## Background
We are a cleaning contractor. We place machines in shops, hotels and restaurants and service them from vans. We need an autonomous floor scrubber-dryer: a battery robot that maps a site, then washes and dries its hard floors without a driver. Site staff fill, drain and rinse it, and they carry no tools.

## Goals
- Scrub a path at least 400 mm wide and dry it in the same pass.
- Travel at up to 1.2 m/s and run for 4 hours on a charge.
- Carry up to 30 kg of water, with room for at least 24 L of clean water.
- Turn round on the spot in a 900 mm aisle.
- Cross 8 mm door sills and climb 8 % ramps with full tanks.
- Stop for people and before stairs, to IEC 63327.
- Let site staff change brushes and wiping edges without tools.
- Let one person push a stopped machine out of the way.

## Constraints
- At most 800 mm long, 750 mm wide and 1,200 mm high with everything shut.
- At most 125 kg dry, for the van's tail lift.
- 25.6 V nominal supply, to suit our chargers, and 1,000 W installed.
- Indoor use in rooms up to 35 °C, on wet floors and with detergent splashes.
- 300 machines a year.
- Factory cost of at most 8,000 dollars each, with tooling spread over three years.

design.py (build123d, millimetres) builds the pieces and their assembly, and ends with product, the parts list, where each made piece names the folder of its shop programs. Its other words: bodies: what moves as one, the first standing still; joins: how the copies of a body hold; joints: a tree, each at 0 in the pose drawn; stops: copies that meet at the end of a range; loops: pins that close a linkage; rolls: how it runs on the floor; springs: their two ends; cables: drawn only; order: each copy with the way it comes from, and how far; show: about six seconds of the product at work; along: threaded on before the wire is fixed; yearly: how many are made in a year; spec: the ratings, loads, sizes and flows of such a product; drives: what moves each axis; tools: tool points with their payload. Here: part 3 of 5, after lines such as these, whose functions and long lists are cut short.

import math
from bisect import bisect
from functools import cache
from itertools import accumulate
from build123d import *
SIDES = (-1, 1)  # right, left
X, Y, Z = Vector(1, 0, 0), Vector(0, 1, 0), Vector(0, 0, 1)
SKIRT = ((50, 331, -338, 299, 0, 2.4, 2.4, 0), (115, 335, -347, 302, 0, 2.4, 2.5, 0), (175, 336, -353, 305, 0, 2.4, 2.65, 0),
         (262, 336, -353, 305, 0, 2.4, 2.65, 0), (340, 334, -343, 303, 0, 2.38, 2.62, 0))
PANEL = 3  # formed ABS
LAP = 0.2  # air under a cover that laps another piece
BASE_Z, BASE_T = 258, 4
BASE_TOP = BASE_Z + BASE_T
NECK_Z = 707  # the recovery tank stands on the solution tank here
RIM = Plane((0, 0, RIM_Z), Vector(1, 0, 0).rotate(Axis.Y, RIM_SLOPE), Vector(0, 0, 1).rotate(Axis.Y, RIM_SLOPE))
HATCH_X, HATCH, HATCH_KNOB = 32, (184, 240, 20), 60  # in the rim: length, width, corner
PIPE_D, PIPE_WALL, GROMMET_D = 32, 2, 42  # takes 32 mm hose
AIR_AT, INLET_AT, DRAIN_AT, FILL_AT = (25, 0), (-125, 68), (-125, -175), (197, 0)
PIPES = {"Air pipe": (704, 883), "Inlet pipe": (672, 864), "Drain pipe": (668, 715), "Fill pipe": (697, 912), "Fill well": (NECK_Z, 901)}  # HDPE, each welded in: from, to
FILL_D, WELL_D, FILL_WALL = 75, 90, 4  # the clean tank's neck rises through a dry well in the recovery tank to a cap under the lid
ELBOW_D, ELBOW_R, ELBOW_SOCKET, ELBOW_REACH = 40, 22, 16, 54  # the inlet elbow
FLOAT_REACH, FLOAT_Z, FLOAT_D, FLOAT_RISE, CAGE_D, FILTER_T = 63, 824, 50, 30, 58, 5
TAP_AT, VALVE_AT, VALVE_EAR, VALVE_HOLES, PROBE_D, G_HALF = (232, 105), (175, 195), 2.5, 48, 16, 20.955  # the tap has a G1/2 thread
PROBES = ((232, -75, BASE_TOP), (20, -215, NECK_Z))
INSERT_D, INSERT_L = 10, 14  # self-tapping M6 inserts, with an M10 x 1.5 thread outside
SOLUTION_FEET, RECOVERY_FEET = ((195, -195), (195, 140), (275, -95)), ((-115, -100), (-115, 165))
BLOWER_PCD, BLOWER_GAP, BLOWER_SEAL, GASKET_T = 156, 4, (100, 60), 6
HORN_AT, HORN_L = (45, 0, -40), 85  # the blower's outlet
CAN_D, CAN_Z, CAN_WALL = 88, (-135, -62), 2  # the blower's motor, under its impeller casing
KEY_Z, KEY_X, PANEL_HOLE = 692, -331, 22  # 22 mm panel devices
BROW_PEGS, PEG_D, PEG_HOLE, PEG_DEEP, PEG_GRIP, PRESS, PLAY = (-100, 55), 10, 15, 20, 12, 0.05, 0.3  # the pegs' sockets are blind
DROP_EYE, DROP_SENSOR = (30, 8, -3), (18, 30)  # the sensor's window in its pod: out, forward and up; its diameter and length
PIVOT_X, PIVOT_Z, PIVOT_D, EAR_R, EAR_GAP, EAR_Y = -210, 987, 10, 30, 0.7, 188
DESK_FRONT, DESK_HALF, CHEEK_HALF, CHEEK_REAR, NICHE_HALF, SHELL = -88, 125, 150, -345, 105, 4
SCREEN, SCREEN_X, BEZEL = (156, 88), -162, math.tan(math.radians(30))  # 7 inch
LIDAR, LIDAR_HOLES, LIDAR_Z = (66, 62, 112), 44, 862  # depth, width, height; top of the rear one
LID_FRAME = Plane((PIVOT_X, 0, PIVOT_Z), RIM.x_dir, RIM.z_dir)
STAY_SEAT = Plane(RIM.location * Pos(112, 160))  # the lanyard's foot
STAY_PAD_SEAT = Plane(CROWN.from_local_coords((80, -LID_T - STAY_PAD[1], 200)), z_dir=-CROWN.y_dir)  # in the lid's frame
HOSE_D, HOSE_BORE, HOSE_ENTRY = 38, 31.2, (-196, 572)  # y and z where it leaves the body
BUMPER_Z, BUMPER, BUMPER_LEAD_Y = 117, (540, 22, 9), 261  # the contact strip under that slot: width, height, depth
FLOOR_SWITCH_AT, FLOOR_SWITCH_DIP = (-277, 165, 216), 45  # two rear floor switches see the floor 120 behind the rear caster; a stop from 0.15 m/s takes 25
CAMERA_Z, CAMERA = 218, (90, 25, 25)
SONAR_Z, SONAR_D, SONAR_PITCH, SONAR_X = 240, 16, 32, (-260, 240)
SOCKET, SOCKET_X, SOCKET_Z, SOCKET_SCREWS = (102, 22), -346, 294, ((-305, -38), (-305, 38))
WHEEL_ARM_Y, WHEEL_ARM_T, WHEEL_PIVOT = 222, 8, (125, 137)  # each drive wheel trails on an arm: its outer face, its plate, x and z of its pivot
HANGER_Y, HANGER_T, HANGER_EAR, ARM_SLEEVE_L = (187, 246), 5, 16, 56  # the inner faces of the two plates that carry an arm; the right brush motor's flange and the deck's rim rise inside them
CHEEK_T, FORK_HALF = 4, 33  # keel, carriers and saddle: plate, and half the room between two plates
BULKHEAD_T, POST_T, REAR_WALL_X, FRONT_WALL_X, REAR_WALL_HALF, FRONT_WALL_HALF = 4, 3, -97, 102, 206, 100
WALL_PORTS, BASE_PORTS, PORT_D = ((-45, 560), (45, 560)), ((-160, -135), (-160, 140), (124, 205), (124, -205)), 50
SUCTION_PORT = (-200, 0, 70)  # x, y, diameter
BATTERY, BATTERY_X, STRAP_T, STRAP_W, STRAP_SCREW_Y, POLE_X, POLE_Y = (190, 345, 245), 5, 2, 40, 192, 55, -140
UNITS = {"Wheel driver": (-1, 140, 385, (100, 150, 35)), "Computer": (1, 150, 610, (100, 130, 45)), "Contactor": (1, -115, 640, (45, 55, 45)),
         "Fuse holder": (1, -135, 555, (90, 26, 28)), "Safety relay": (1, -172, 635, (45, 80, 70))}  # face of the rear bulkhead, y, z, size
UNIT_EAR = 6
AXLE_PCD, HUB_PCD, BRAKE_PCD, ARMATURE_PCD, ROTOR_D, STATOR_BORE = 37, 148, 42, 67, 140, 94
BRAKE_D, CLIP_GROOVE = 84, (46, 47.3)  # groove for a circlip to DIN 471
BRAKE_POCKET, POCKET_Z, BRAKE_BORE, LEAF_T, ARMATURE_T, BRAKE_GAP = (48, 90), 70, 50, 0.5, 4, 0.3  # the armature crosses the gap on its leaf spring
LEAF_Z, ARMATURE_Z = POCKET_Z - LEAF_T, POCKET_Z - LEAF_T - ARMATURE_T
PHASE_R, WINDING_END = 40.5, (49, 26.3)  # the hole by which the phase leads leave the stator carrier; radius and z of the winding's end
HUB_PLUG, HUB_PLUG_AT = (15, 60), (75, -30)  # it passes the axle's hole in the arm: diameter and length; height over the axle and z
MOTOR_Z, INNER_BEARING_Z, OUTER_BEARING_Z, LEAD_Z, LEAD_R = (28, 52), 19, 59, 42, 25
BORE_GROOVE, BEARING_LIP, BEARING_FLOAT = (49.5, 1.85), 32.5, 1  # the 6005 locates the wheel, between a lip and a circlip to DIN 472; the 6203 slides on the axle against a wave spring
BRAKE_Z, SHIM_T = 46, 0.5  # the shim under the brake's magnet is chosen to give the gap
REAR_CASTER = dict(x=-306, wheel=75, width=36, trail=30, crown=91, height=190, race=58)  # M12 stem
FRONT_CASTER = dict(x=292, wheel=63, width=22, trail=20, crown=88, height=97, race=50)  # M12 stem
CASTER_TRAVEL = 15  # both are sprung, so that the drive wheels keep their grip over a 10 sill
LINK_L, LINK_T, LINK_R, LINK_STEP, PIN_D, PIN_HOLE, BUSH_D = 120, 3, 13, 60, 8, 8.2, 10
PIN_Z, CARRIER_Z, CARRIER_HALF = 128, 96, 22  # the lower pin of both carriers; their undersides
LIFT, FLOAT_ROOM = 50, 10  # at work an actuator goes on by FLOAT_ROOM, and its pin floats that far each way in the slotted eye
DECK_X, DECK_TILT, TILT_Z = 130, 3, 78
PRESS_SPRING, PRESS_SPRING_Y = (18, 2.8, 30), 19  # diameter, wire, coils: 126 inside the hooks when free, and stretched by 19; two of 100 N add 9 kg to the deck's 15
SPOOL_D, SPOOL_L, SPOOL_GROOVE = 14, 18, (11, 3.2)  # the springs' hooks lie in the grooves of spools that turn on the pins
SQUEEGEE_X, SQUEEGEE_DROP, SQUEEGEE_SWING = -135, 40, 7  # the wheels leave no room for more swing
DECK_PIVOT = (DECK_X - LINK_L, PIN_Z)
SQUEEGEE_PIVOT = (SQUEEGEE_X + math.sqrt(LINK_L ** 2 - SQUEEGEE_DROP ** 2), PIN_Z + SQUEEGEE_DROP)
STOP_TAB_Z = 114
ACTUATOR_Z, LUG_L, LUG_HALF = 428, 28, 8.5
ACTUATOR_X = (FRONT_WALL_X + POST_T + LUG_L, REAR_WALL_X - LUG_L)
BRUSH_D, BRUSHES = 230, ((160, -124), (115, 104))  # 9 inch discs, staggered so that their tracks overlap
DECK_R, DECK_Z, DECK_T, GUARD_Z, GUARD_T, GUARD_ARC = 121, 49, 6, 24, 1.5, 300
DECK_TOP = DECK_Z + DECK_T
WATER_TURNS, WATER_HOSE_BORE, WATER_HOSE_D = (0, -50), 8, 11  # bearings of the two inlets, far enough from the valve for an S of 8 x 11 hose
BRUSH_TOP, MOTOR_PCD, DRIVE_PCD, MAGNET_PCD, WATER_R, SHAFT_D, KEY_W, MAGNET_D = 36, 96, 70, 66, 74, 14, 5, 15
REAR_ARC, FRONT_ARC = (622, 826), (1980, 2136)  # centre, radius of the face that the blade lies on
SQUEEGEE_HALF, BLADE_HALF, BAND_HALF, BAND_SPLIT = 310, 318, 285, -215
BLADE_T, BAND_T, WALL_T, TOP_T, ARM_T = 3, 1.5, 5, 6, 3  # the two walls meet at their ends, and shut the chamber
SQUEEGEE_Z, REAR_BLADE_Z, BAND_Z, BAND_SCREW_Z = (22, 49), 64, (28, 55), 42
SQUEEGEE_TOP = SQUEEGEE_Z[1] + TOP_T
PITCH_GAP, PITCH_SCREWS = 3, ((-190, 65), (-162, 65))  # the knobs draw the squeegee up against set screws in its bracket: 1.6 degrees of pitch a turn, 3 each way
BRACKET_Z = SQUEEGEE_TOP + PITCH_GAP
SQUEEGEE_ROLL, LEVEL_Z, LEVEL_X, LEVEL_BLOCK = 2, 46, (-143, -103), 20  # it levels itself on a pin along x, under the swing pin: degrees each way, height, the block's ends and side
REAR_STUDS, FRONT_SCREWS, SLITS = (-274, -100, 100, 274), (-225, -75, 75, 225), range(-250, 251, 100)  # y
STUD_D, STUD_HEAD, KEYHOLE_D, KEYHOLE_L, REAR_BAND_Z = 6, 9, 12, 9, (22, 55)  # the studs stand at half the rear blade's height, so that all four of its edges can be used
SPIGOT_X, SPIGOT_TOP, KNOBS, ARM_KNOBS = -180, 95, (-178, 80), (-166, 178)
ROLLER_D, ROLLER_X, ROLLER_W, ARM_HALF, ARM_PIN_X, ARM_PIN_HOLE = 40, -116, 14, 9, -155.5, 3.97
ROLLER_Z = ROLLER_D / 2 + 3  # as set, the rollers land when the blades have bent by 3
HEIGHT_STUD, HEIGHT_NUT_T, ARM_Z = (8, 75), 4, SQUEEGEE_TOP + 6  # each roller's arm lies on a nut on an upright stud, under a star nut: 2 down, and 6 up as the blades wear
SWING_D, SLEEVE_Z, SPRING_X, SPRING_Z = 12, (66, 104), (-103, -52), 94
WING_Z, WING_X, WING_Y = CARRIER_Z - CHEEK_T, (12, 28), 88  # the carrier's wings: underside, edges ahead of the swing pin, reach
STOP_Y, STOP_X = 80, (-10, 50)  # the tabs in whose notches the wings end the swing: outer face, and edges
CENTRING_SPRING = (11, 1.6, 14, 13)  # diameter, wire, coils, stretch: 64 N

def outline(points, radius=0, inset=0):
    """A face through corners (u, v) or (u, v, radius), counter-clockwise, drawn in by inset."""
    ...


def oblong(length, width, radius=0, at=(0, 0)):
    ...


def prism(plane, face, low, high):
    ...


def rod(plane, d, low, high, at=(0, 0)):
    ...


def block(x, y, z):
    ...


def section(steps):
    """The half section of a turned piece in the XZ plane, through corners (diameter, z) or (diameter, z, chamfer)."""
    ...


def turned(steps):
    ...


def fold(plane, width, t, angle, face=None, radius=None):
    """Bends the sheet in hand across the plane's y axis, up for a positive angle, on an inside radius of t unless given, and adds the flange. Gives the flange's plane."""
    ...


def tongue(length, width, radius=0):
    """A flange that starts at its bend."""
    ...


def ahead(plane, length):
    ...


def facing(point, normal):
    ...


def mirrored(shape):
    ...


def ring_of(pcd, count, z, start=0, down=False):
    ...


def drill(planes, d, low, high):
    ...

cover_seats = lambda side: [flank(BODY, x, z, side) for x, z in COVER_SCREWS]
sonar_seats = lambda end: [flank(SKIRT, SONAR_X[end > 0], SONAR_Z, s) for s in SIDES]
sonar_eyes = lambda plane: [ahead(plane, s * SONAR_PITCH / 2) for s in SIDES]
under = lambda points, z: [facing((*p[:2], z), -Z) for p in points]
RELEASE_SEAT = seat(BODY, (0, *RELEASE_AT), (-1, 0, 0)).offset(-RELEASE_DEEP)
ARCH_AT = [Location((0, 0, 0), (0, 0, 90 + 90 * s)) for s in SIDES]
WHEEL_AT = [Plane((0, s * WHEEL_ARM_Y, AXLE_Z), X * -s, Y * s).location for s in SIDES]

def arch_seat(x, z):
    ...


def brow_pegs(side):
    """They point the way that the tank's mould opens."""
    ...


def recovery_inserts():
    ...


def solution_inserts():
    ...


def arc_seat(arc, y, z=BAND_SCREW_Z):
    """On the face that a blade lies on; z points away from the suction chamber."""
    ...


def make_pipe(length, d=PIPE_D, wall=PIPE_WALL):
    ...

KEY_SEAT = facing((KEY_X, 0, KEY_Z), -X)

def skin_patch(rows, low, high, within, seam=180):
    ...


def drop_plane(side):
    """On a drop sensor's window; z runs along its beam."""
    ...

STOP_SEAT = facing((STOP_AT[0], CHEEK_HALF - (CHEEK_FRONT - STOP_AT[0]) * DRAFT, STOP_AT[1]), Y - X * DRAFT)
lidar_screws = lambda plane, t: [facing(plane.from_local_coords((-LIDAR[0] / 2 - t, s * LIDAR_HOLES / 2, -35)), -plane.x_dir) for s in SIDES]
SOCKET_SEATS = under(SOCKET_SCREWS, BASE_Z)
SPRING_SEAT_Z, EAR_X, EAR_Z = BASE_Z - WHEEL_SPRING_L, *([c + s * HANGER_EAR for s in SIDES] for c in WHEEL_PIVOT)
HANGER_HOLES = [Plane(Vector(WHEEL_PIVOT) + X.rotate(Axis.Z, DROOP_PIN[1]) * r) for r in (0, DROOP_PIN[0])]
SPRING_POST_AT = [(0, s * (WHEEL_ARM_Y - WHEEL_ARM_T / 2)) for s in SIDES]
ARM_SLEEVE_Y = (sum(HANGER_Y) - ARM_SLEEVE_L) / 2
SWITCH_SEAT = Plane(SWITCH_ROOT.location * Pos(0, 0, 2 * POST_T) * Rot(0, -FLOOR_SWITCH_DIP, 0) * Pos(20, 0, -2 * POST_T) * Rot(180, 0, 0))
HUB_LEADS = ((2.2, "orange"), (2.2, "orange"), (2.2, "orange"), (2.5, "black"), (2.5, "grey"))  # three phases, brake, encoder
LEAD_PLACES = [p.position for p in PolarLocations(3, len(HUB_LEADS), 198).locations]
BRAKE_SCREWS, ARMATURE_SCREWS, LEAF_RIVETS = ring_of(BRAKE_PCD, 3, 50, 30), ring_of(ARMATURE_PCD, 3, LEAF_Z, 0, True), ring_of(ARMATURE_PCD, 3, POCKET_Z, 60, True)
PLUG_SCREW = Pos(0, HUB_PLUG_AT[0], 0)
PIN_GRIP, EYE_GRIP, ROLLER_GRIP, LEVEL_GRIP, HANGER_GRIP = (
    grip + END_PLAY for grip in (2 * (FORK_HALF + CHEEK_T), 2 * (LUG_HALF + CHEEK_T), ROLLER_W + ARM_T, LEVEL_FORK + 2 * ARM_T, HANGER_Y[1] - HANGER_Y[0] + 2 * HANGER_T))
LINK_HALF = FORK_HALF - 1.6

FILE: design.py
def make_deck_carrier():
    t = CHEEK_T
    with BuildPart() as piece:
        extrude(Pos(0, 0, CARRIER_Z) * oblong(2 * (CARRIER_HALF - t), 2 * FORK_HALF), t)
        extrude(Pos(0, 0, CARRIER_Z) * oblong(2 * (LINK_HALF - 2 * t), 30), t)
        for s in SIDES:
            fold(Plane((s * (LINK_HALF - 2 * t), 0, CARRIER_Z), X * s, Z), 30, t, -90, tongue(CARRIER_Z - t - TILT_Z + 12, 30, 12))
        drill([facing((0, 0, TILT_Z), X)], BUSH_D, -50, 50)
    return piece.part


def make_squeegee_carrier():
    """The cheeks stand on it."""
    hook, side = SPRING_X[0] - SQUEEGEE_X, FORK_HALF + CHEEK_T + 4
    half = ((hook + 7, 8, 6), (WING_X[1], 16, 6), (WING_X[1], WING_Y, 2), (WING_X[0], WING_Y, 2), (WING_X[0], STOP_Y - 10, 10), (-14, side, 10), (-CARRIER_HALF, side, 3))
    with BuildPart() as piece:
        extrude(Pos(0, 0, WING_Z) * outline([*((p[0], -p[1], *p[2:]) for p in reversed(half)), *half]), CHEEK_T)
        drill([Plane.XY], 22, WING_Z, CARRIER_Z)
        drill([Plane((hook, 0, 0))], 4, WING_Z, CARRIER_Z)
    return piece.part


# ---------------------------------------------------------------- brush deck

TILT_STOP = (FORK_HALF + CHEEK_T + (STOP_TAB_Z - TILT_Z) * math.sin(math.radians(DECK_TILT))) / math.cos(math.radians(DECK_TILT))
BRUSH_AT = [Location((x, y, 0), (0, 0, math.degrees(math.atan2(y - BRUSHES[1 - k][1], x - BRUSHES[1 - k][0])))) for k, (x, y) in enumerate(BRUSHES)]  # x points away from the other brush
MOTOR_SCREWS = ring_of(MOTOR_PCD, 4, DECK_TOP + 8, 45)
WATER_AT = [tuple(Vector(p) + X.rotate(Axis.Z, turn) * WATER_R)[:2] for p, turn in zip(BRUSHES, WATER_TURNS)]
BRUSH_HUB = ((SHAFT_D, 26, 0.5), (40, 26, 1), (40, BRUSH_TOP), (90, BRUSH_TOP, 0.5), (90, 44, 0.5), (30, 44), (30, 49, 0.5), (SHAFT_D, 49, 0.5))
DRIVE_PINS, MAGNETS = ring_of(DRIVE_PCD, 3, 28, 60), ring_of(MAGNET_PCD, 3, BRUSH_TOP)


def make_deck_plate():
    with BuildPart() as piece:
        with BuildSketch(Plane.XY.offset(DECK_Z)) as plan:
            with Locations(BRUSHES):
                Circle(DECK_R)
            fillet([v for v in plan.vertices() if abs(v.Y + 10) < 30], 40)
        extrude(amount=DECK_T)
        drill(BRUSH_AT, 40.3, DECK_Z, DECK_TOP)
        drill([a * p for a in BRUSH_AT for p in MOTOR_SCREWS], 6, -20, 0)
        drill([Plane((*p, 0)) for p in WATER_AT], 10, DECK_Z, DECK_TOP)
    return piece.part


def make_splash_guard():
    with BuildPart() as piece:
        revolve((Plane.XZ * oblong(GUARD_T, DECK_Z - GUARD_Z, 0, (DECK_R - 1 - GUARD_T / 2, (DECK_Z + GUARD_Z) / 2))).rotate(Axis.Z, -GUARD_ARC / 2), Axis.Z, GUARD_ARC)
    return piece.part


def make_deck_saddle():
    """Two lugs for the tilt pin, and two tabs that end the tilt on the carrier; x = 0 under the carrier."""
    t = CHEEK_T
    with BuildPart() as piece:
        extrude(Pos(0, 0, DECK_TOP) * oblong(2 * (FORK_HALF - t), 32), t)
        extrude(Pos(0, 0, DECK_TOP) * oblong(32, 2 * (TILT_STOP - t)), t)
        for s in SIDES:
            fold(Plane((s * (FORK_HALF - t), 0, DECK_TOP), X * s, Z), 32, t, 90, tongue(TILT_Z + 12 - DECK_TOP - 2 * t, 32, 12))
            fold(Plane((0, s * (TILT_STOP - t), DECK_TOP), Y * s, Z), 32, t, 90, tongue(STOP_TAB_Z - DECK_TOP - 2 * t, 32, 4))
        drill([facing((0, 0, TILT_Z), X)], PIN_HOLE, -50, 50)
    return piece.part


def make_brush_hub():
    with BuildPart() as piece:
        revolve(section(BRUSH_HUB), Axis.Z)
        add(block((0, SHAFT_D / 2 + 2.3), (-KEY_W / 2, KEY_W / 2), (20, 50)), mode=Mode.SUBTRACT)  # keyway to DIN 6885
        drill(DRIVE_PINS, 5.97, 0, 20)
        drill(MAGNETS, MAGNET_D + 0.25, -1, 4)
    return piece.part


# ---------------------------------------------------------------- squeegee

STOP_NOTCH = [(x + s * STOP_Y * math.sin(math.radians(SQUEEGEE_SWING))) / math.cos(math.radians(SQUEEGEE_SWING)) for x, s in zip(WING_X, SIDES)]
NOTCH_Z = LEVEL_Z + (WING_Z - LEVEL_Z - STOP_Y * math.sin(math.radians(SQUEEGEE_ROLL))) / math.cos(math.radians(SQUEEGEE_ROLL))  # its floor ends the roll
PITCH_SEATS = [Plane((x, s * y, BRACKET_Z + CHEEK_T)) for x, y in PITCH_SCREWS for s in SIDES]


def arc_strip(arc, layer, y, z):
    """Adds a rolled strip to the piece in hand: layer is from and to, counted outward from the face that the blade lies on."""
    (centre, radius), way = arc, 1 if arc == REAR_ARC else -1
    start, end = (math.degrees(math.asin(v / radius)) for v in y)
    hinge = Axis((centre, 0, 0), -Z)
    revolve((Plane.XZ * oblong(layer[1] - layer[0], z[1] - z[0], 0, (centre - radius - way * sum(layer) / 2, sum(z) / 2))).rotate(hinge, start), hinge, end - start)


ARM_PINS = [Plane((ARM_PIN_X, s * ARM_KNOBS[1], SQUEEGEE_TOP)) for s in SIDES]


def make_squeegee_top():
    """The walls are stitch welded under it, so that it stays flat, and the seams are sealed."""
    edge = lambda arc, y: tuple(arc_seat(arc, y).origin)[:2]
    with BuildPart() as piece:
        with BuildSketch(Plane.XY.offset(SQUEEGEE_Z[1])):
            with BuildLine():
                rear = ThreePointArc(*(edge(REAR_ARC, y) for y in (-SQUEEGEE_HALF, 0, SQUEEGEE_HALF)))
                front = ThreePointArc(*(edge(FRONT_ARC, y) for y in (-SQUEEGEE_HALF, 0, SQUEEGEE_HALF)))
                Line(rear @ 0, front @ 0)
                Line(rear @ 1, front @ 1)
            make_face()
        extrude(amount=TOP_T, dir=Z)
        drill([Plane((SPIGOT_X, 0, 0))], PIPE_D - 2 * PIPE_WALL, 0, 100)
        for (x, y), d in ((KNOBS, 6), (ARM_KNOBS, HEIGHT_STUD[0])):
            drill([Plane((x, s * y, 0)) for s in SIDES], d, 0, 100)
        drill(ARM_PINS, ARM_PIN_HOLE, -TOP_T, 0)
    return piece.part


STUD_SEATS, FRONT_SEATS = [arc_seat(REAR_ARC, y, REAR_BLADE_Z / 2) for y in REAR_STUDS], [arc_seat(FRONT_ARC, y) for y in FRONT_SCREWS]
LATCH_SEAT = arc_seat(REAR_ARC, BAND_SPLIT, REAR_BLADE_Z / 2 + 2).offset(BLADE_T + BAND_T)


def squeegee_strip(arc, layer, y, z, seats, d, slits=()):
    with BuildPart() as piece:
        arc_strip(arc, layer, y, z)
        drill(seats, d, -6, 6)
        for v in slits:
            add(prism(arc_seat(arc, v, 0), outline(((-4, -1), (4, -1), (1.5, 12), (-1.5, 12))), -6, 6), mode=Mode.SUBTRACT)
    return piece.part


def make_rear_wall():
    return squeegee_strip(REAR_ARC, (-WALL_T, 0), (-SQUEEGEE_HALF, SQUEEGEE_HALF), SQUEEGEE_Z, STUD_SEATS, 5)


def make_front_wall():
    return squeegee_strip(FRONT_ARC, (-WALL_T, 0), (-SQUEEGEE_HALF, SQUEEGEE_HALF), SQUEEGEE_Z, FRONT_SEATS, 5)


def make_rear_blade():
    return squeegee_strip(REAR_ARC, (0, BLADE_T), (-BLADE_HALF, BLADE_HALF), (0, REAR_BLADE_Z), STUD_SEATS, STUD_D)


def make_front_blade():
    return squeegee_strip(FRONT_ARC, (0, BLADE_T), (-SQUEEGEE_HALF, SQUEEGEE_HALF), (0, BAND_Z[1]), FRONT_SEATS, 5.5, SLITS)


def rear_band(y, pull):
    """The latch pulls it along the blade until its end keyhole hooks on the outer stud; the other keyholes only keep it level."""
    with BuildPart() as piece:
        arc_strip(REAR_ARC, (BLADE_T, BLADE_T + BAND_T), y, REAR_BAND_Z)
        for stud in (p for p in STUD_SEATS if y[0] < p.origin.Y < y[1]):
            slack = 3 if stud in STUD_SEATS[1:-1] else 0
            drill([ahead(stud, pull * KEYHOLE_L)], KEYHOLE_D, 0, 6)
            add(prism(stud, oblong(KEYHOLE_L + STUD_D + slack, STUD_D + 0.5, STUD_D / 2, (pull * (KEYHOLE_L - slack) / 2, 0)), 0, 6), mode=Mode.SUBTRACT)
    return piece.part


def make_long_band():
    return rear_band((BAND_SPLIT + 3, BAND_HALF), 1)


def make_short_band():
    return rear_band((-BAND_HALF, BAND_SPLIT - 3), -1)


def make_front_band():
    return squeegee_strip(FRONT_ARC, (BLADE_T, BLADE_T + BAND_T), (-BAND_HALF, BAND_HALF), BAND_Z, FRONT_SEATS, 5.5)


def make_hose_spigot():
    return make_pipe(SPIGOT_TOP - SQUEEGEE_TOP)


def make_squeegee_bracket():
    """Open slots take the squeegee's knobs. Two notched tabs take a snag edgewise, 1 kN each when the wheels stall; the third tab holds the centring spring."""
    t, (knob_x, knob_y), hose, (rear, front) = CHEEK_T, KNOBS, PIPE_D / 2 + 5, (SQUEEGEE_X + x for x in STOP_X)
    root = STOP_Y - 2 * t
    half = ((SPRING_X[1] - t, 8), (front, 8, 8), (front, root), (rear - 7, root), (rear - 7, knob_y + 18, 10), (-197, knob_y + 18, 6),
            (-197, knob_y + 3.3), (knob_x + 3.3, knob_y + 3.3, 3.2), (knob_x + 3.3, knob_y - 3.3, 3.2), (-197, knob_y - 3.3), (-197, hose, 6), (SPIGOT_X + hose, hose, 18))
    with BuildPart() as piece:
        extrude(Pos(0, 0, BRACKET_Z) * outline([*((p[0], -p[1], *p[2:]) for p in reversed(half)), *half]), t)
        for s in SIDES:
            fold(Plane(((rear + front) / 2, s * root, BRACKET_Z), Y * s, Z), front - rear, t, 90, tongue(CARRIER_Z + 4 - BRACKET_Z - 2 * t, front - rear, 3))
        add(prism(Plane.XZ, oblong(STOP_NOTCH[1] - STOP_NOTCH[0], 20, 1.5, (SQUEEGEE_X + sum(STOP_NOTCH) / 2, NOTCH_Z + 10)), -STOP_Y, STOP_Y), mode=Mode.SUBTRACT)
        fold(Plane((SPRING_X[1] - t, 0, BRACKET_Z), X, Z), 16, t, 90, tongue(SPRING_Z + 7 - BRACKET_Z - 2 * t, 16, 6))
        add(prism(Plane.XY, oblong(18, 26, 8, (SQUEEGEE_X, 0)), BRACKET_Z, BRACKET_Z + t), mode=Mode.SUBTRACT)
        drill(PITCH_SEATS, 5, -t, 0)
        drill([facing((SPRING_X[1], 0, SPRING_Z), X)], 4, 0, t)
    return piece.part


def make_level_lug():
    """Two hang under the squeegee's bracket; about the pin."""
    with BuildPart() as piece:
        extrude(outline(((-12, -10, 9), (12, -10, 9), (20, BRACKET_Z - LEVEL_Z), (-20, BRACKET_Z - LEVEL_Z))), ARM_T)
        drill([Plane.XY], PIN_D, 0, ARM_T)
    return piece.part


LEVEL_SOCKET = facing((0, LEVEL_BLOCK / 2, SQUEEGEE_X - LEVEL_X[0]), Y)


def make_level_block():
    """The swing pin is welded on top of it; z runs forward along its bore, and y is up."""
    with BuildPart() as piece:
        extrude(oblong(LEVEL_BLOCK, LEVEL_BLOCK), LEVEL_X[1] - LEVEL_X[0])
        drill([Plane.XY], BUSH_D, 0, LEVEL_X[1] - LEVEL_X[0])
        drill([LEVEL_SOCKET], PIN_HOLE, -LEVEL_BLOCK / 2, 0)
    return piece.part


@cache
def make_left_roller_arm():
    """y = 0 at the stud that carries it; a pin keeps it straight."""
    t, x = ARM_T, ARM_KNOBS[0]
    with BuildPart() as piece:
        extrude(Pos(0, 0, ARM_Z) * outline(((x - 12, -ARM_HALF - 2, 8), (ROLLER_X + 13, -ARM_HALF - 2, 4), (ROLLER_X + 13, ARM_HALF + 2), (x - 12, ARM_HALF + 2, 8))), t)
        extrude(Pos(0, 0, ARM_Z) * oblong(26, 4, 0, (ROLLER_X, ARM_HALF + 2)), t)
        fold(Plane((ROLLER_X, ARM_HALF + 4, ARM_Z), Y, Z), 26, t, -90, tongue(ARM_Z - t - ROLLER_Z + 11, 26, 12))
        drill([Plane((x, 0, ARM_Z))], HEIGHT_STUD[0] + 0.4, 0, t)
        drill([Plane((ARM_PIN_X, 0, ARM_Z))], 4.4, 0, t)
        drill([facing((ROLLER_X, 0, ROLLER_Z), Y)], PIN_HOLE, 0, 30)
    return piece.part


def make_right_roller_arm():
    return mirrored(make_left_roller_arm())


SPRING_HOOKS = (SPRING_X[0] + 2, SPRING_X[1] + CHEEK_T)
SPRING_L, PRESS_SPRING_L = SPRING_HOOKS[1] - SPRING_HOOKS[0], math.hypot(LINK_L, LINK_STEP) + SPOOL_GROOVE[0]  # inside the hooks


def coil(outer, wire, length):
    """The room of a coil spring."""
    with BuildPart() as piece:
        add(rod(Plane.XY, outer, 0, length))
        drill([Plane.XY], outer - 2 * wire, 0, length)
    return piece.part


def make_centring_spring():
    return coil(*CENTRING_SPRING[:2], SPRING_L)


def make_press_spring():
    """Hooked over two spools once the deck's parallelogram is pinned, on the diagonal that grows as the deck rises."""
    return coil(*PRESS_SPRING[:2], PRESS_SPRING_L)


# ---------------------------------------------------------------- bought parts

FLANGED = "ISO 7380-2"  # button head with a flange, wherever a head bears on plastic
HEADS = {"ISO4762": {3: (5.5, 3), 4: (7, 4), 6: (10, 6)}, "ISO7380": {3: (5.7, 1.65), 4: (7.6, 2.2), 5: (9.5, 2.75), 6: (10.5, 3.3)}, FLANGED: {4: (9.4, 2.2), 6: (13.6, 3.3)},
         "ISO7045": {3: (5.6, 2.4)}, "TAPPING": {2.9: (5.5, 2.4)}}


def make_screw(d, length, standard):
    wide, high = HEADS[standard][d]
    head = {"ISO4762": ((d, 0), (wide, 0), (wide, high, 0.1 * d)), "ISO7380": ((d, 0), (wide, 0), (wide, 0.15 * high), (0.85 * wide, 0.55 * high), (0.55 * wide, high)),
            FLANGED: ((d, 0), (wide, 0), (wide, 0.2 * d), (0.77 * wide, 0.2 * d), (0.65 * wide, 0.75 * high), (0.42 * wide, high))}.get(standard, ((d, 0), (wide, 0), (wide, 0.45 * high), (0.6 * wide, high)))
    with BuildPart() as piece:
        revolve(section(((0, -length), (d, -length, 0.12 * d), *head, (0, high))), Axis.Z)
        with BuildSketch(Plane.XY.offset(high)):
            RegularPolygon(d * (0.46 if standard == "ISO4762" else 0.36), 6)
        extrude(amount=-0.35 * d, mode=Mode.SUBTRACT)
    return piece.part


def make_ring(bore, outside, low, high):
    return turned(((bore, low), (outside, low), (outside, high), (bore, high)))


def make_race(bore, outside, inner):
    """One ring of a bearing 12 wide; its corners clear the radius of a shoulder."""
    edge = lambda d, z, broken: (d, z, 0.6) if broken else (d, z)
    return turned((edge(bore, 0, inner), edge(outside, 0, not inner), edge(outside, 12, not inner), edge(bore, 12, inner)))


def make_nut(d, flats, height):
    with BuildPart() as piece:
        with BuildSketch():
            RegularPolygon(flats / 2, 6, major_radius=False)
            Circle(d / 2, mode=Mode.SUBTRACT)
        extrude(amount=height)
    return piece.part


def make_e_clip(groove, outside, t):
    with BuildPart() as piece:
        add(make_ring(groove, outside, 0, t))
        add(block((0, outside), (-0.4 * groove, 0.4 * groove), (0, t)), mode=Mode.SUBTRACT)
    return piece.part


def make_flanged(bore, outside, length, flange, t):
    """Bushes and grommets: the flange lies on z = 0, and the body points to -z."""
    return turned(((bore, t), (flange, t), (flange, 0), (outside, 0), (outside, -length, 0.3), (bore, -length)))


def make_insert():
    return turned(((6, -INSERT_L), (INSERT_D, -INSERT_L, 1.5), (INSERT_D, -0.1), (6, -0.1)))


def make_port_grommet(d=PORT_D):
    return turned(((d - 6, 2), (d + 7, 2), (d + 7, 0), (d, 0), (d, -BASE_T), (d + 3, -BASE_T), (d, -BASE_T - 2), (d - 6, -BASE_T - 2)))


def make_shaft_seal():
    return turned(((30.05, 9), (47, 9), (47, 16, 0.5), (43, 16), (43, 11), (33, 11), (33, 15), (30.05, 15)))


def make_lead_seal():
    """Shuts the hollow axle round its five leads."""
    with BuildPart() as piece:
        revolve(section(((0, -10), (19.5, -10, 1), (19.5, -5), (12.4, -5), (12.4, 3, 0.8), (0, 3))), Axis.Z)
        for place, (d, _) in zip(LEAD_PLACES, HUB_LEADS):
            drill([Plane(place)], d, -10, 3)
    return piece.part


def make_hub_plug():
    """Both halves, mated, in their holder on the arm's inner face."""
    (d, length), (up, z) = HUB_PLUG, HUB_PLUG_AT
    with BuildPart() as piece:
        add([rod(facing((0, up, z), Y), d, -length / 2, length / 2), prism(Plane.XY, oblong(20, 16, 3, (0, up)), z - 4, -WHEEL_ARM_T)])
        drill([PLUG_SCREW], 6, -WHEEL_ARM_T - 10, 0)
    return piece.part


def make_circlip():
    with BuildPart() as piece:
        add(make_ring(21, 28, CLIP_GROOVE[0], CLIP_GROOVE[0] + 1.2))
        add(block((0, 20), (-1.5, 1.5), CLIP_GROOVE), mode=Mode.SUBTRACT)
    return piece.part


def make_bore_circlip():
    with BuildPart() as piece:
        add(make_ring(41, BORE_GROOVE[0], INNER_BEARING_Z - 1.75, INNER_BEARING_Z))
        add(block((0, 30), (-6, 6), (0, INNER_BEARING_Z)), mode=Mode.SUBTRACT)
    return piece.part


def make_stator():
    with BuildPart() as piece:
        add(make_ring(STATOR_BORE, 105, *MOTOR_Z))
        with Locations((0, 0, sum(MOTOR_Z) / 2)):
            with PolarLocations(56.5, 18):
                Box(10, 13, MOTOR_Z[1] - MOTOR_Z[0] - 1)
        add(block((-6, 6), (WINDING_END[0], WINDING_END[0] + 7), (WINDING_END[1] - 1.7, MOTOR_Z[0] + 1)))
    return piece.part


def make_drilled_ring(bore, outside, z, holes, d):
    with BuildPart() as piece:
        add(make_ring(bore, outside, *z))
        drill(holes, d, -30, 30)
    return piece.part


def make_brake():
    with BuildPart() as piece:
        add(make_drilled_ring(34, BRAKE_D, (BRAKE_Z + SHIM_T, ARMATURE_Z - BRAKE_GAP), BRAKE_SCREWS, 3.4))
        drill([Plane.XY], BRAKE_BORE, 50, ARMATURE_Z)
    return piece.part


def make_armature():
    """Hangs on its spring alone: the heads of the spring's screws stand free in its holes."""
    return make_drilled_ring(BRAKE_BORE, BRAKE_D, (ARMATURE_Z, LEAF_Z), ARMATURE_SCREWS, 7)


def make_brake_spring():
    """Screwed to the drum at three places, and riveted to the armature between them; it carries the torque."""
    with BuildPart() as piece:
        add(make_drilled_ring(ARMATURE_PCD - 12, ARMATURE_PCD + 12, (LEAF_Z, POCKET_Z), ARMATURE_SCREWS, 3.1))
        add([rod(Plane(p), 5, -1, 0) for p in LEAF_RIVETS])
    return piece.part


caster_race = lambda c: ((0, c["crown"]), (c["race"] - 6, c["crown"]), (c["race"] - 6, c["crown"] + 9, 2))
caster_stud = lambda c: ((12, c["height"]), (12, c["height"] + 24, 1), (0, c["height"] + 24))


def make_caster_stem(c):
    return turned((*caster_race(c), *caster_stud(c)))


def make_caster_plunger(c):
    return turned((*caster_race(c), (20, c["crown"] + 9), (20, 135), (26, 135), (26, 165), (0, 165)))


def make_caster_barrel(c):
    return turned(((20.1, 117), (34, 117, 1), (34, c["height"], 1), *caster_stud(c), (0, 165 + CASTER_TRAVEL), (26.2, 165 + CASTER_TRAVEL), (26.2, 135), (20.1, 135)))


def make_caster_fork(c):
    r, crown, half = c["wheel"] / 2, c["crown"], c["width"] / 2 + 1.5
    with BuildPart() as piece:
        add(rod(Plane.XY, c["race"], crown - 7, crown))
        leg = outline(((-c["trail"] - 0.4 * r, 0.7 * r, 0.25 * r), (-c["trail"] + 0.3 * r, 0.7 * r, 0.25 * r), (c["race"] * 0.3, crown - 3), (-c["race"] * 0.35, crown - 3)))
        add([prism(Plane.XZ, leg, *sorted((s * half, s * (half + 2.5)))) for s in SIDES])
        add(rod(Plane.XZ, 8, -half - 5, half + 5, (-c["trail"], r)))
    return piece.part

def make_sprung_fork(c):
    """The axle rises in its slots, against a spring in a can on each leg."""
    r, crown, half, x = c["wheel"] / 2, c["crown"], c["width"] / 2 + 1.5, -c["trail"]
    with BuildPart() as piece:
        add(rod(Plane.XY, c["race"], crown - 7, crown))
        leg = outline(((x - 11, r - 10, 8), (x + 11, r - 10, 8), (c["race"] * 0.3, crown - 3), (x - 11, crown - 3, 8)))
        add([prism(Plane.XZ, leg, *sorted((s * half, s * (half + 3)))) for s in SIDES])
        add([rod(Plane.XY, 14, r - 8, crown - 10, (x, s * (half + 8))) for s in SIDES])
        with BuildSketch(Plane.XZ):
            with Locations((x, r + CASTER_TRAVEL / 2)):
                SlotCenterToCenter(CASTER_TRAVEL - 0.1, 8.1, 90)
        extrude(amount=half + 12, both=True, mode=Mode.SUBTRACT)
    return piece.part


def make_caster_axle(c):
    return make_ring(0, 8, -c["width"] / 2 - 13.3, c["width"] / 2 + 13.3)


def make_caster_wheel(c):
    r, half = c["wheel"] / 2, c["width"] / 2
    with BuildPart() as piece:
        revolve(Plane.XZ * outline(((4.1, -half - 1), (9, -half - 1), (11, 3 - half), (0.65 * r, 3 - half), (0.7 * r, -half), (r, -half, 6), (r, half, 6), (0.7 * r, half),
                                    (0.65 * r, half - 3), (11, half - 3), (9, half + 1), (4.1, half + 1))), Axis.Z)
    return piece.part


def make_actuator_case():
    """Hangs from its eye, whose pin lies along y."""
    with BuildPart() as piece:
        add([rod(Plane.XZ, 20, -8, 8), block((-10, 10), (-8, 8), (-16, 0))])
        extrude(Pos(0, 0, -50) * oblong(38, 76, 16, (0, 19)), 35)
        add([rod(Plane.XY, 28, -155, -50), rod(Plane.XY, 36, -130, -50, (0, 38))])
        drill([Plane.XY], 16.2, -156, -52)
        drill([Plane.XZ], PIN_D + 0.1, -9, 9)
    return piece.part


def make_actuator_rod():
    with BuildPart() as piece:
        with BuildSketch(Plane.XZ):
            with Locations((0, FLOAT_ROOM)):
                SlotCenterToCenter(2 * FLOAT_ROOM, 20, 90)
                SlotCenterToCenter(2 * FLOAT_ROOM, BUSH_D + 0.05, 90, mode=Mode.SUBTRACT)
        extrude(amount=8.5, both=True)
        add(rod(Plane.XY, 16, 2 * FLOAT_ROOM + 6, 125))
    return piece.part


def make_eye_bush():
    """Its two flanges keep it in the slot of the rod's eye."""
    half = ((PIN_D + 0.05, 9.6, 0.5), (13, 9.6), (13, 8.6), (BUSH_D, 8.6))
    return turned((*((p[0], -p[1], *p[2:]) for p in half), *reversed(half)))


def make_brush_motor():
    with BuildPart() as piece:
        revolve(section(((SHAFT_D + 0.2, 51), (40, 51, 0.5), (40, DECK_TOP), (110, DECK_TOP), (110, DECK_TOP + 8, 1), (80, DECK_TOP + 8), (80, 105, 1), (76, 105), (76, 176), (80, 176), (80, 188, 4),
                         (0, 188), (0, 80), (SHAFT_D + 0.2, 80))), Axis.Z)
        drill(MOTOR_SCREWS, 6.6, -8, 0)
    return piece.part


def make_brush_shaft():
    with BuildPart() as piece:
        revolve(section(((6, 27), (SHAFT_D - 0.02, 27, 0.5), (SHAFT_D - 0.02, 49), (19, 49), (19, 50.5), (SHAFT_D, 50.5), (SHAFT_D, 79), (0, 79), (0, 44), (6, 44))), Axis.Z)
        add(block((5, SHAFT_D / 2 + 2), (0.01 - KEY_W / 2, KEY_W / 2 - 0.01), (29, 47)))
    return piece.part


def make_brush():
    """The water runs from the gutter on its back through six holes into the bristles."""
    with BuildPart() as piece:
        revolve(section(((40.3, 24), (160, 24), (166, 0), (BRUSH_D, 0), (BRUSH_D - 8, 23), (BRUSH_D - 6, 23), (BRUSH_D - 6, BRUSH_TOP, 3), (2 * WATER_R + 16, BRUSH_TOP), (2 * WATER_R + 10, 30),
                         (2 * WATER_R - 10, 30), (2 * WATER_R - 16, BRUSH_TOP), (92, BRUSH_TOP), (92, BRUSH_TOP - 2), (40.3, BRUSH_TOP - 2))), Axis.Z)
        drill(ring_of(2 * WATER_R, 6, 0), 8, 20, 31)
        drill(DRIVE_PINS, 6.4, -1, 10)
    return piece.part


def make_barb():
    return turned(((6, -CHEEK_T - 6), (10, -CHEEK_T - 6, 0.5), (10, 0), (15, 0), (15, 5), (WATER_HOSE_BORE, 5), (WATER_HOSE_BORE, 20, 0.5), (6, 20)))


def star(hub):
    with BuildPart() as piece:
        with BuildSketch(Plane.XY.offset(17)):
            Circle(23)
            with PolarLocations(29, 5):
                Circle(11, mode=Mode.SUBTRACT)
        extrude(amount=11)
        revolve(section((*hub, (16, 0), (16, 9), (28, 17), (0, 17))), Axis.Z)
    return piece.part


def make_knob(stud):
    return star(((0, -stud), (6, -stud, 0.6), (6, 0)))


def make_star_nut():
    with BuildPart() as piece:
        add(star(((0, 0),)))
        drill([Plane.XY], HEIGHT_STUD[0], 0, 28)
    return piece.part


def make_set_screw(d, length):
    with BuildPart() as piece:
        revolve(section(((0, -length), (d, -length, 0.12 * d), (d, 0), (0, 0))), Axis.Z)
        with BuildSketch():
            RegularPolygon(d / 4, 6, major_radius=False)
        extrude(amount=-0.6 * d, mode=Mode.SUBTRACT)
    return piece.part


def make_band_stud():
    return turned(((0, -WALL_T), (5, -WALL_T, 0.5), (5, 0), (STUD_D, 0), (STUD_D, 5), (STUD_HEAD, 5), (STUD_HEAD, 7, 0.8), (0, 7)))


def latch_foot(start, end, lug):
    """A plate that is welded on a rear band, z = 0, and the side view of its lug; x runs along the band."""
    radius = REAR_ARC[1] + BLADE_T + BAND_T
    with BuildPart() as piece:
        add(prism(Plane.XY, oblong(end - start, 12, 2, ((start + end) / 2, 0)), -3, 1))
        add(rod(Plane((0, 0, -radius), X, Y), 2 * radius, -20, 20), mode=Mode.SUBTRACT)
        add(prism(Plane.XZ, outline(lug), -4, 4))
    return piece.part


def make_latch():
    return latch_foot(-54, -8, ((-22, 1), (-10, 1), (-10, 10, 3), (-22, 10, 3)))


def make_latch_catch():
    return latch_foot(8, 34, ((16, 1), (26, 1), (26, 5.2), (28, 5.2), (28, 7), (21, 7)))


def make_latch_lever():
    """Shut: its bail pulls on the catch along a line 3.5 under the lever's pivot, past centre."""
    with BuildPart() as piece:
        extrude(Pos(0, 0, 10) * outline(((-68, -9, 5), (-40, -6), (-10, -6), (-10, 6), (-40, 6), (-68, 9, 5))), 1.5)
        add([block((-40, -10), sorted((s * 4.1, s * 6)), (1.5, 10)) for s in SIDES])
        bail = (Pos(0, 0, 3.5) * oblong(62, 17, 3, (-3.5, 0))).outer_wire()
        sweep(Plane(bail @ 0, z_dir=bail % 0) * Face(Wire.make_circle(1.5)), bail)
    return piece.part


def make_battery():
    with BuildPart() as piece:
        extrude(oblong(*BATTERY[:2], 8), BATTERY[2])
        add([rod(Plane.XY, 18, BATTERY[2], BATTERY[2] + 12, (s * POLE_X, POLE_Y)) for s in SIDES])
    return piece.part


def make_pole_boot():
    return turned(((17.6, 0), (25, 0), (25, 16, 2), (9, 16), (9, 14), (17.6, 14)))


def make_unit(name, fins=0):
    """A box with two ears, and its plugs along its lower edge."""
    wide, high, deep = UNITS[name][3]
    with BuildPart() as piece:
        extrude(oblong(min(wide, 30), high + 4 * UNIT_EAR, 3), 2)
        extrude(oblong(wide, high, 3), deep)
        if fins:
            with Locations((0, 10, deep)):
                with GridLocations(wide / (fins + 1), 1, fins, 1):
                    Box(4, high - 30, 12, mode=Mode.SUBTRACT)
            with Locations((0, 10 - high / 2, deep)):
                with GridLocations(wide / 5, 1, 4, 1):
                    Box(14, 9, 14, mode=Mode.SUBTRACT)
        drill([Plane((0, s * (high / 2 + UNIT_EAR), 0)) for s in SIDES], 4.5, 0, 2)
    return piece.part


def make_blower():
    """Hangs under the tank, z = 0; the inlet is on top, and the horn blows to the right. The motor's own fan draws cooling air through the grille in its end, and blows it out of four windows."""
    (end, top), bore = CAN_Z, CAN_D - 2 * CAN_WALL
    with BuildPart() as piece:
        revolve(section(((44, -BLOWER_GAP), (136, -BLOWER_GAP, 3), (136, top, 6), (CAN_D, top), (CAN_D, end, 6), (0, end), (0, -30), (44, -30))), Axis.Z)
        revolve(section(((0, end + CAN_WALL), (bore, end + CAN_WALL, 5), (bore, top - 4), (66, top - 4), (66, end + 16), (0, end + 16))), Axis.Z, mode=Mode.SUBTRACT)  # the air's way past the windings
        with Locations((0, 0, end)):
            with PolarLocations(25, 9):
                Box(22, 9, 2 * CAN_WALL, mode=Mode.SUBTRACT)
        with Locations((0, 0, top - 16)):
            with PolarLocations(bore / 2, 4):
                Box(10, 30, 18, mode=Mode.SUBTRACT)
        for p in ring_of(BLOWER_PCD, 3, 0):
            add([prism(Plane(p), oblong(26, 18, 6, (-4, 0)).rotate(Axis.Z, math.degrees(math.atan2(p.position.Y, p.position.X))), -8, -BLOWER_GAP), rod(Plane(p), 14, -BLOWER_GAP, 0)])
        horn = facing(HORN_AT, -Y)
        add(rod(horn, PIPE_D, 0, HORN_L))
        drill([horn], PIPE_D - 3, 20, HORN_L)
        drill(ring_of(BLOWER_PCD, 3, 0), 6.6, -9, 1)
    return piece.part


def make_float_cage():
    """z = 0 at the ball's centre when it is down; the ball rises against the seat and shuts off the air."""
    seat_z = FLOAT_RISE + math.sqrt((FLOAT_D / 2) ** 2 - 15 ** 2)
    top = PIPES["Air pipe"][1] - FLOAT_Z
    with BuildPart() as piece:
        revolve(section(((0, -FLOAT_D / 2 - 2), (CAGE_D, -FLOAT_D / 2 - 2), (CAGE_D, seat_z + 3), (40, seat_z + 3), (40, top), (30, top), (30, seat_z), (FLOAT_D + 0.6, seat_z), (FLOAT_D + 0.6, -FLOAT_D / 2), (0, -FLOAT_D / 2))), Axis.Z)
        with Locations((0, 0, 12)):
            with PolarLocations(27, 6):
                Box(12, 18, 60, mode=Mode.SUBTRACT)
    return piece.part


def make_float_ball():
    with BuildPart() as piece:
        Sphere(FLOAT_D / 2)
    return piece.part


def make_tap():
    """Tap and strainer; z = 0 under the tank's boss. Its union lets it point any way, and with the bowl off it drains the tank."""
    with BuildPart() as piece:
        revolve(section(((12, 12), (G_HALF, 12, 1), (G_HALF, 0), (30, 0), (30, -32), (46, -32), (46, -84, 6), (0, -84), (0, -76), (38, -76), (38, -38), (12, -38))), Axis.Z)
        add([rod(facing((0, 0, -45), Y), 10, 20, 42), rod(facing((0, 0, -18), -Y), 12, 10, 24), block((-5, 5), (-29, -24), (-50, -12))])
        drill([facing((0, 0, -45), Y)], 6, 10, 42)
    return piece.part


def make_valve():
    """Hangs under the base plate, z = 0: one inlet to the front, an outlet for each brush below."""
    with BuildPart() as piece:
        extrude(oblong(24, VALVE_HOLES + 12, 4), -VALVE_EAR)
        add([block((-16, 16), (-15, 15), (-34, -2)), block((-16, 16), (-14, 14), (-58, -34)), rod(facing((0, 0, -45), X), 10, 0, 34), *(rod(Plane.XY, WATER_HOSE_BORE, -76, -58, (s * 8, 0)) for s in SIDES)])
        drill([facing((0, 0, -45), X)], 6, -11, 34)
        drill([Plane((s * 8, 0, 0)) for s in SIDES], 6, -76, -45)
        drill([Plane((0, s * VALVE_HOLES / 2, 0)) for s in SIDES], 3.4, -VALVE_EAR, 0)
    return piece.part


def make_hose_clamp(d=HOSE_D, bite=0.4):
    with BuildPart() as piece:
        add(make_ring(d - bite, d + 1.2, 0, 9))
        add(rod(facing((0, -d / 2 - 4, 4.5), X), 8, -12, 12))
    return piece.part


def make_fill_cap():
    """z = 0 on the neck's end; its vent is open both ways."""
    bore = FILL_D - 2 * FILL_WALL
    return turned(((2, 8), (FILL_D + 8, 8, 2), (FILL_D + 8, 0), (bore + 1.6, 0), (bore + 1.6, -12, 1.5), (bore - 6, -12), (bore - 6, 4), (2, 4)))


def make_inlet_elbow():
    """z = 0 on the pipe's end; its spout points along x."""
    with BuildPart() as piece:
        with BuildLine() as path:
            bend = TangentArc((0, 0, 0), (ELBOW_R, 0, ELBOW_R), tangent=Z)
            Line(bend @ 1, (ELBOW_REACH, 0, ELBOW_R))
        sweep(Face(Wire.make_circle(PIPE_D / 2 + 1), [Wire.make_circle(PIPE_D / 2 - PIPE_WALL)]), path.line)
        add(make_ring(PIPE_D, ELBOW_D, -ELBOW_SOCKET, 0))
        add(make_ring(PIPE_D - 1, ELBOW_D, 0, 3))
    return piece.part


def make_probe():
    return turned(((0, 14), (22, 14, 2), (22, 0), (PROBE_D, 0), (PROBE_D, -10), (8, -10), (8, -150, 2), (0, -150)))


def make_lidar(height):
    """Hangs upside down from z = 0; it looks along +x through its head."""
    depth, width, _ = LIDAR
    with BuildPart() as piece:
        extrude(outline(((-depth / 2, -width / 2, 3), (depth / 2, -width / 2, 28), (depth / 2, width / 2, 28), (-depth / 2, width / 2, 3))), 34 - height)
        revolve(section(((0, -height), (50, -height, 3), (60, 34 - height), (0, 34 - height))), Axis.Z)
        drill(lidar_screws(Plane.XY, 0) if height == LIDAR[2] else [Plane((-20, s * LIDAR_HOLES / 2, 0)) for s in SIDES], 4, -9, 0)
    return piece.part


def make_camera():
    width, height, depth = CAMERA
    with BuildPart() as piece:
        extrude(Plane.YZ.offset(-depth / 2) * oblong(width, height, 5, (0, height / 2)), depth)
        drill([facing((depth / 2, y, height / 2), X) for y in (-28, 0, 28)], 10, -1, 0)
        drill(under([(0, s * 37) for s in SIDES], 0), 4, -9, 0)
    return piece.part


def make_sonar():
    """Sender and receiver are bonded into two holes from behind; z = 0 on the outside of the skirt."""
    with BuildPart() as piece:
        extrude(Pos(0, 0, -20) * oblong(SONAR_PITCH + 20, 20, 6), 13)
        for eye in sonar_eyes(Plane.XY):
            add(rod(eye, SONAR_D - 0.1, -7, 0.5))
        drill(sonar_eyes(Plane.XY), 11, -0.3, 1)
    return piece.part


def make_drop_sensor():
    """Bonded into the socket of its pod; z = 0 on its window."""
    d, length = DROP_SENSOR
    return turned(((0, -length), (d, -length, 1), (d, 0, 0.5), (d - 4, 0), (d - 4, -0.5), (0, -0.5)))


def make_floor_switch():
    """z = 0 on its bracket."""
    d, length = DROP_SENSOR
    return turned(((0, -length), (d, -length, 1), (d, 0), (d + 5, 0), (d + 5, 4, 1), (0, 4)))


def make_bumper_strip():
    """As it lies on the front skirt."""
    return skin_patch(SKIRT, 0.1, BUMPER[2], prism(Plane.YZ, oblong(*BUMPER[:2], 6, (0, BUMPER_Z)), 0, 400))


def make_screen():
    with BuildPart() as piece:
        extrude(oblong(SCREEN[0] + 16, SCREEN[1] + 16, 3), -3)
        extrude(Pos(0, 0, -3) * oblong(SCREEN[0] + 6, SCREEN[1] + 6, 2), -9)
    return piece.part


def make_stop_button():
    return turned(((0, 24), (34, 24, 5), (34, 14), (20, 12), (20, 6), (29, 5), (29, 0), (PANEL_HOLE, 0), (PANEL_HOLE, -12), (19, -12), (19, -27), (0, -27)))


def make_key_switch():
    with BuildPart() as piece:
        revolve(section(((0, 5), (26, 5, 2), (26, 0), (PANEL_HOLE, 0), (PANEL_HOLE, -12), (19, -12), (19, -32), (0, -32))), Axis.Z)
        add(block((-1, 1), (-4, 4), (0, 6)), mode=Mode.SUBTRACT)
    return piece.part


def make_release_switch():
    with BuildPart() as piece:
        revolve(section(((0, 9), (28, 9, 2), (28, 2), (PANEL_HOLE, 2), (PANEL_HOLE, -12), (19, -12), (19, -32), (0, -32))), Axis.Z)
        extrude(Pos(0, 0, 9) * oblong(8, 26, 3), 11)
    return piece.part


def make_charge_socket():
    with BuildPart() as piece:
        add(prism(Plane.YZ, oblong(*SOCKET, 9, (0, SOCKET_Z)), SOCKET_X, -296))
        add(block((-314, -296), (-46, 46), (BASE_TOP, SOCKET_Z)))
        add([prism(Plane.YZ, oblong(30, 12, 3, (s * 22, SOCKET_Z)), SOCKET_X, SOCKET_X + 14) for s in SIDES], mode=Mode.SUBTRACT)
        drill(SOCKET_SEATS, 4, -BASE_T - 10, -BASE_T)
    return piece.part


# ---------------------------------------------------------------- where the copies stand

def along(point, normal):
    return facing(point, normal).location


def lifted(planes, by):
    return [p.offset(by) for p in planes]


def in_wheels(places):
    return [Plane(wheel * p) for wheel in WHEEL_AT for p in places]


def in_brushes(places):
    return [Plane(brush * p) for brush in BRUSH_AT for p in places]


FLIP = Rot(180, 0, 0)
LID_AT = LID_FRAME.location
DECK_AT, SQUEEGEE_AT = Pos(DECK_X, 0, 0), Pos(SQUEEGEE_X, 0, 0)
REAR_CASTER_AT, FRONT_CASTER_AT = Pos(REAR_CASTER["x"], 0, 0), Pos(FRONT_CASTER["x"], 0, 0)
caster_axle = lambda c: facing((c["x"] - c["trail"], 0, c["wheel"] / 2), Y)
FORK_PLANES = [Plane.XZ.offset(FORK_HALF), Plane.XZ.offset(-FORK_HALF - CHEEK_T)]
FRAME_PINS = [Vector(x, 0, z + up) for x, z in (DECK_PIVOT, SQUEEGEE_PIVOT) for up in (0, LINK_STEP)]
CARRIER_PINS = [Vector(x, 0, PIN_Z + up) for x in (DECK_X, SQUEEGEE_X) for up in (0, LINK_STEP)]
LINKS = [Plane(a, b - a, (b - a).cross(Y) * way) for a, b, way in zip(FRAME_PINS, CARRIER_PINS, (-1, 1, -1, -1))]  # the lower deck link has its web down, clear of the springs
DIAGONAL = (CARRIER_PINS[1] - FRAME_PINS[0]).normalized()
PRESS_SPRINGS = [facing(FRAME_PINS[0] + Y * s * PRESS_SPRING_Y - DIAGONAL * (SPOOL_GROOVE[0] / 2), DIAGONAL) for s in SIDES]
SPOOLS = [facing(pin + Y * k * PRESS_SPRING_Y, Y) for pin, row in ((FRAME_PINS[0], (-1, 0, 1)), (CARRIER_PINS[1], SIDES)) for k in row]
EYE_SPACERS = [facing(CARRIER_PINS[3] + Y * s * 10, Y * s) for s in SIDES]
EYES = [Vector(x, 0, ACTUATOR_Z) for x in ACTUATOR_X]
ACTUATORS = [Plane(eye, Y.cross(eye - pin), eye - pin) for eye, pin in zip(EYES, CARRIER_PINS[1::2])]
TILT = Vector(DECK_X, 0, TILT_Z)
ROLLERS = [Vector(ROLLER_X, s * (ARM_KNOBS[1] + ARM_HALF + 4 + ARM_T - 0.2), ROLLER_Z) for s in SIDES]

LINK_PINS = [*(facing(p - Y * (PIN_GRIP / 2), -Y) for p in FRAME_PINS + CARRIER_PINS), facing(TILT - X * (PIN_GRIP / 2), -X)]
EYE_PINS = [facing(eye - Y * (EYE_GRIP / 2), -Y) for eye in EYES]
ROLLER_PINS = [facing(p - Y * s * (ROLLER_W + 0.2), -Y * s) for p, s in zip(ROLLERS, SIDES)]
LEVEL = Plane((sum(LEVEL_X) / 2, 0, LEVEL_Z), Y, X)
LEVEL_PIN_AT = facing(LEVEL.offset(-LEVEL_GRIP / 2).origin, -X)
PIN_CLIPS = [*lifted(LINK_PINS, -PIN_GRIP - 0.95), *lifted(EYE_PINS, -EYE_GRIP - 0.95), *lifted(ROLLER_PINS, -ROLLER_GRIP - 0.95), LEVEL.offset(LEVEL_GRIP / 2 + 0.25)]
LINK_BUSHES = [*(facing(p + Y * s * LINK_HALF, Y * s) for pins in zip(FRAME_PINS, CARRIER_PINS) for p in pins for s in SIDES), *(facing(TILT + X * s * LINK_HALF, X * s) for s in SIDES),
               *(facing((x, 0, LEVEL_Z), X * s) for x, s in zip(LEVEL_X, SIDES))]
SWING_BUSHES = [facing((SQUEEGEE_X, 0, z), Z * s) for z, s in zip(SLEEVE_Z, SIDES)]
upright = lambda y, t: Plane.XZ.offset(-y - t / 2)  # for a plate whose middle lies at y
HANGERS = [upright(s * (y + way * HANGER_T / 2), HANGER_T) for s in SIDES for y, way in zip(HANGER_Y, SIDES)]
WHEEL_SPRINGS = [Plane((*p, SPRING_SEAT_Z)) for p in SPRING_POST_AT]
ARM_SLEEVES = [facing((WHEEL_PIVOT[0], s * ARM_SLEEVE_Y, WHEEL_PIVOT[1]), Y * s) for s in SIDES]
ARM_BUSHES = [end for p in ARM_SLEEVES for end in (Plane(p.location * FLIP), p.offset(ARM_SLEEVE_L))]
HANGER_PINS = [Plane((p.origin.X, s * (sum(HANGER_Y) + HANGER_GRIP) / 2, p.origin.Y), -X, Y * s) for s in SIDES for p in HANGER_HOLES]
LUGS = [Plane(eye + Y * (s * (LUG_HALF + CHEEK_T / 2) + way * CHEEK_T / 2), X * way, Y * -way) for eye, way in zip(EYES, (1, -1)) for s in SIDES]

STAY_EYES = [STAY_SEAT, Plane(LID_AT * STAY_PAD_SEAT.location)]
INSERTS = [*recovery_inserts(), *solution_inserts(), STAY_EYES[1]]
PEG_SLEEVES = lifted(brow_pegs(-1) + brow_pegs(1), -PEG_DEEP)
FILL_SEAT = facing((*FILL_AT, PIPES["Fill well"][1]), Z)
SUCTION_SEAT = facing((*SUCTION_PORT[:2], BASE_TOP), Z)
CABLE_GROMMETS = [*(facing((*p, BASE_TOP), Z) for p in BASE_PORTS), *(facing((REAR_WALL_X, y, z), -X) for y, z in WALL_PORTS)]
PROBE_SEATS = [facing(p, -Z) for p in PROBES]
HATCH_AT = Plane(RIM.location * Pos(HATCH_X, 0, 0.7 * GASKET_T))
SONARS = [*sonar_seats(-1), *sonar_seats(1), *(Plane(place * arch_seat(0, SONAR_Z).location) for place in ARCH_AT)]
DROP_SENSORS = [drop_plane(s) for s in SIDES]
SWITCH_BRACKETS = [Pos(0, s * FLOOR_SWITCH_AT[1], 0) for s in SIDES]
FLOOR_SWITCHES = [Plane(p * SWITCH_SEAT.location) for p in SWITCH_BRACKETS]
PIVOT_ENDS = [facing((PIVOT_X, s * EAR_Y, PIVOT_Z), Y * s) for s in SIDES]
PANEL_NUTS = [Plane(p.location * FLIP).offset(t) for p, t in ((STOP_SEAT, SHELL), (KEY_SEAT, PANEL), (RELEASE_SEAT, PANEL))]
SQUEEGEE_KNOBS = [facing((KNOBS[0], s * KNOBS[1], BRACKET_Z + CHEEK_T), Z) for s in SIDES]
ARM_SEATS = [Plane((ARM_KNOBS[0], s * ARM_KNOBS[1], ARM_Z)) for s in SIDES]
STUD_TOPS = lifted(ARM_SEATS, SQUEEGEE_Z[1] + HEIGHT_STUD[1] - ARM_Z)
WASHER_T, CAP_WASHER_T = 3, 1.5
WIDE_WASHERS = {"Cover washer": lifted(cover_seats(-1) + cover_seats(1), LAP + PANEL + 0.1), "Tank washer": [*under(SOLUTION_FEET, BASE_Z), *under(RECOVERY_FEET, NECK_Z - BULKHEAD_T)]}
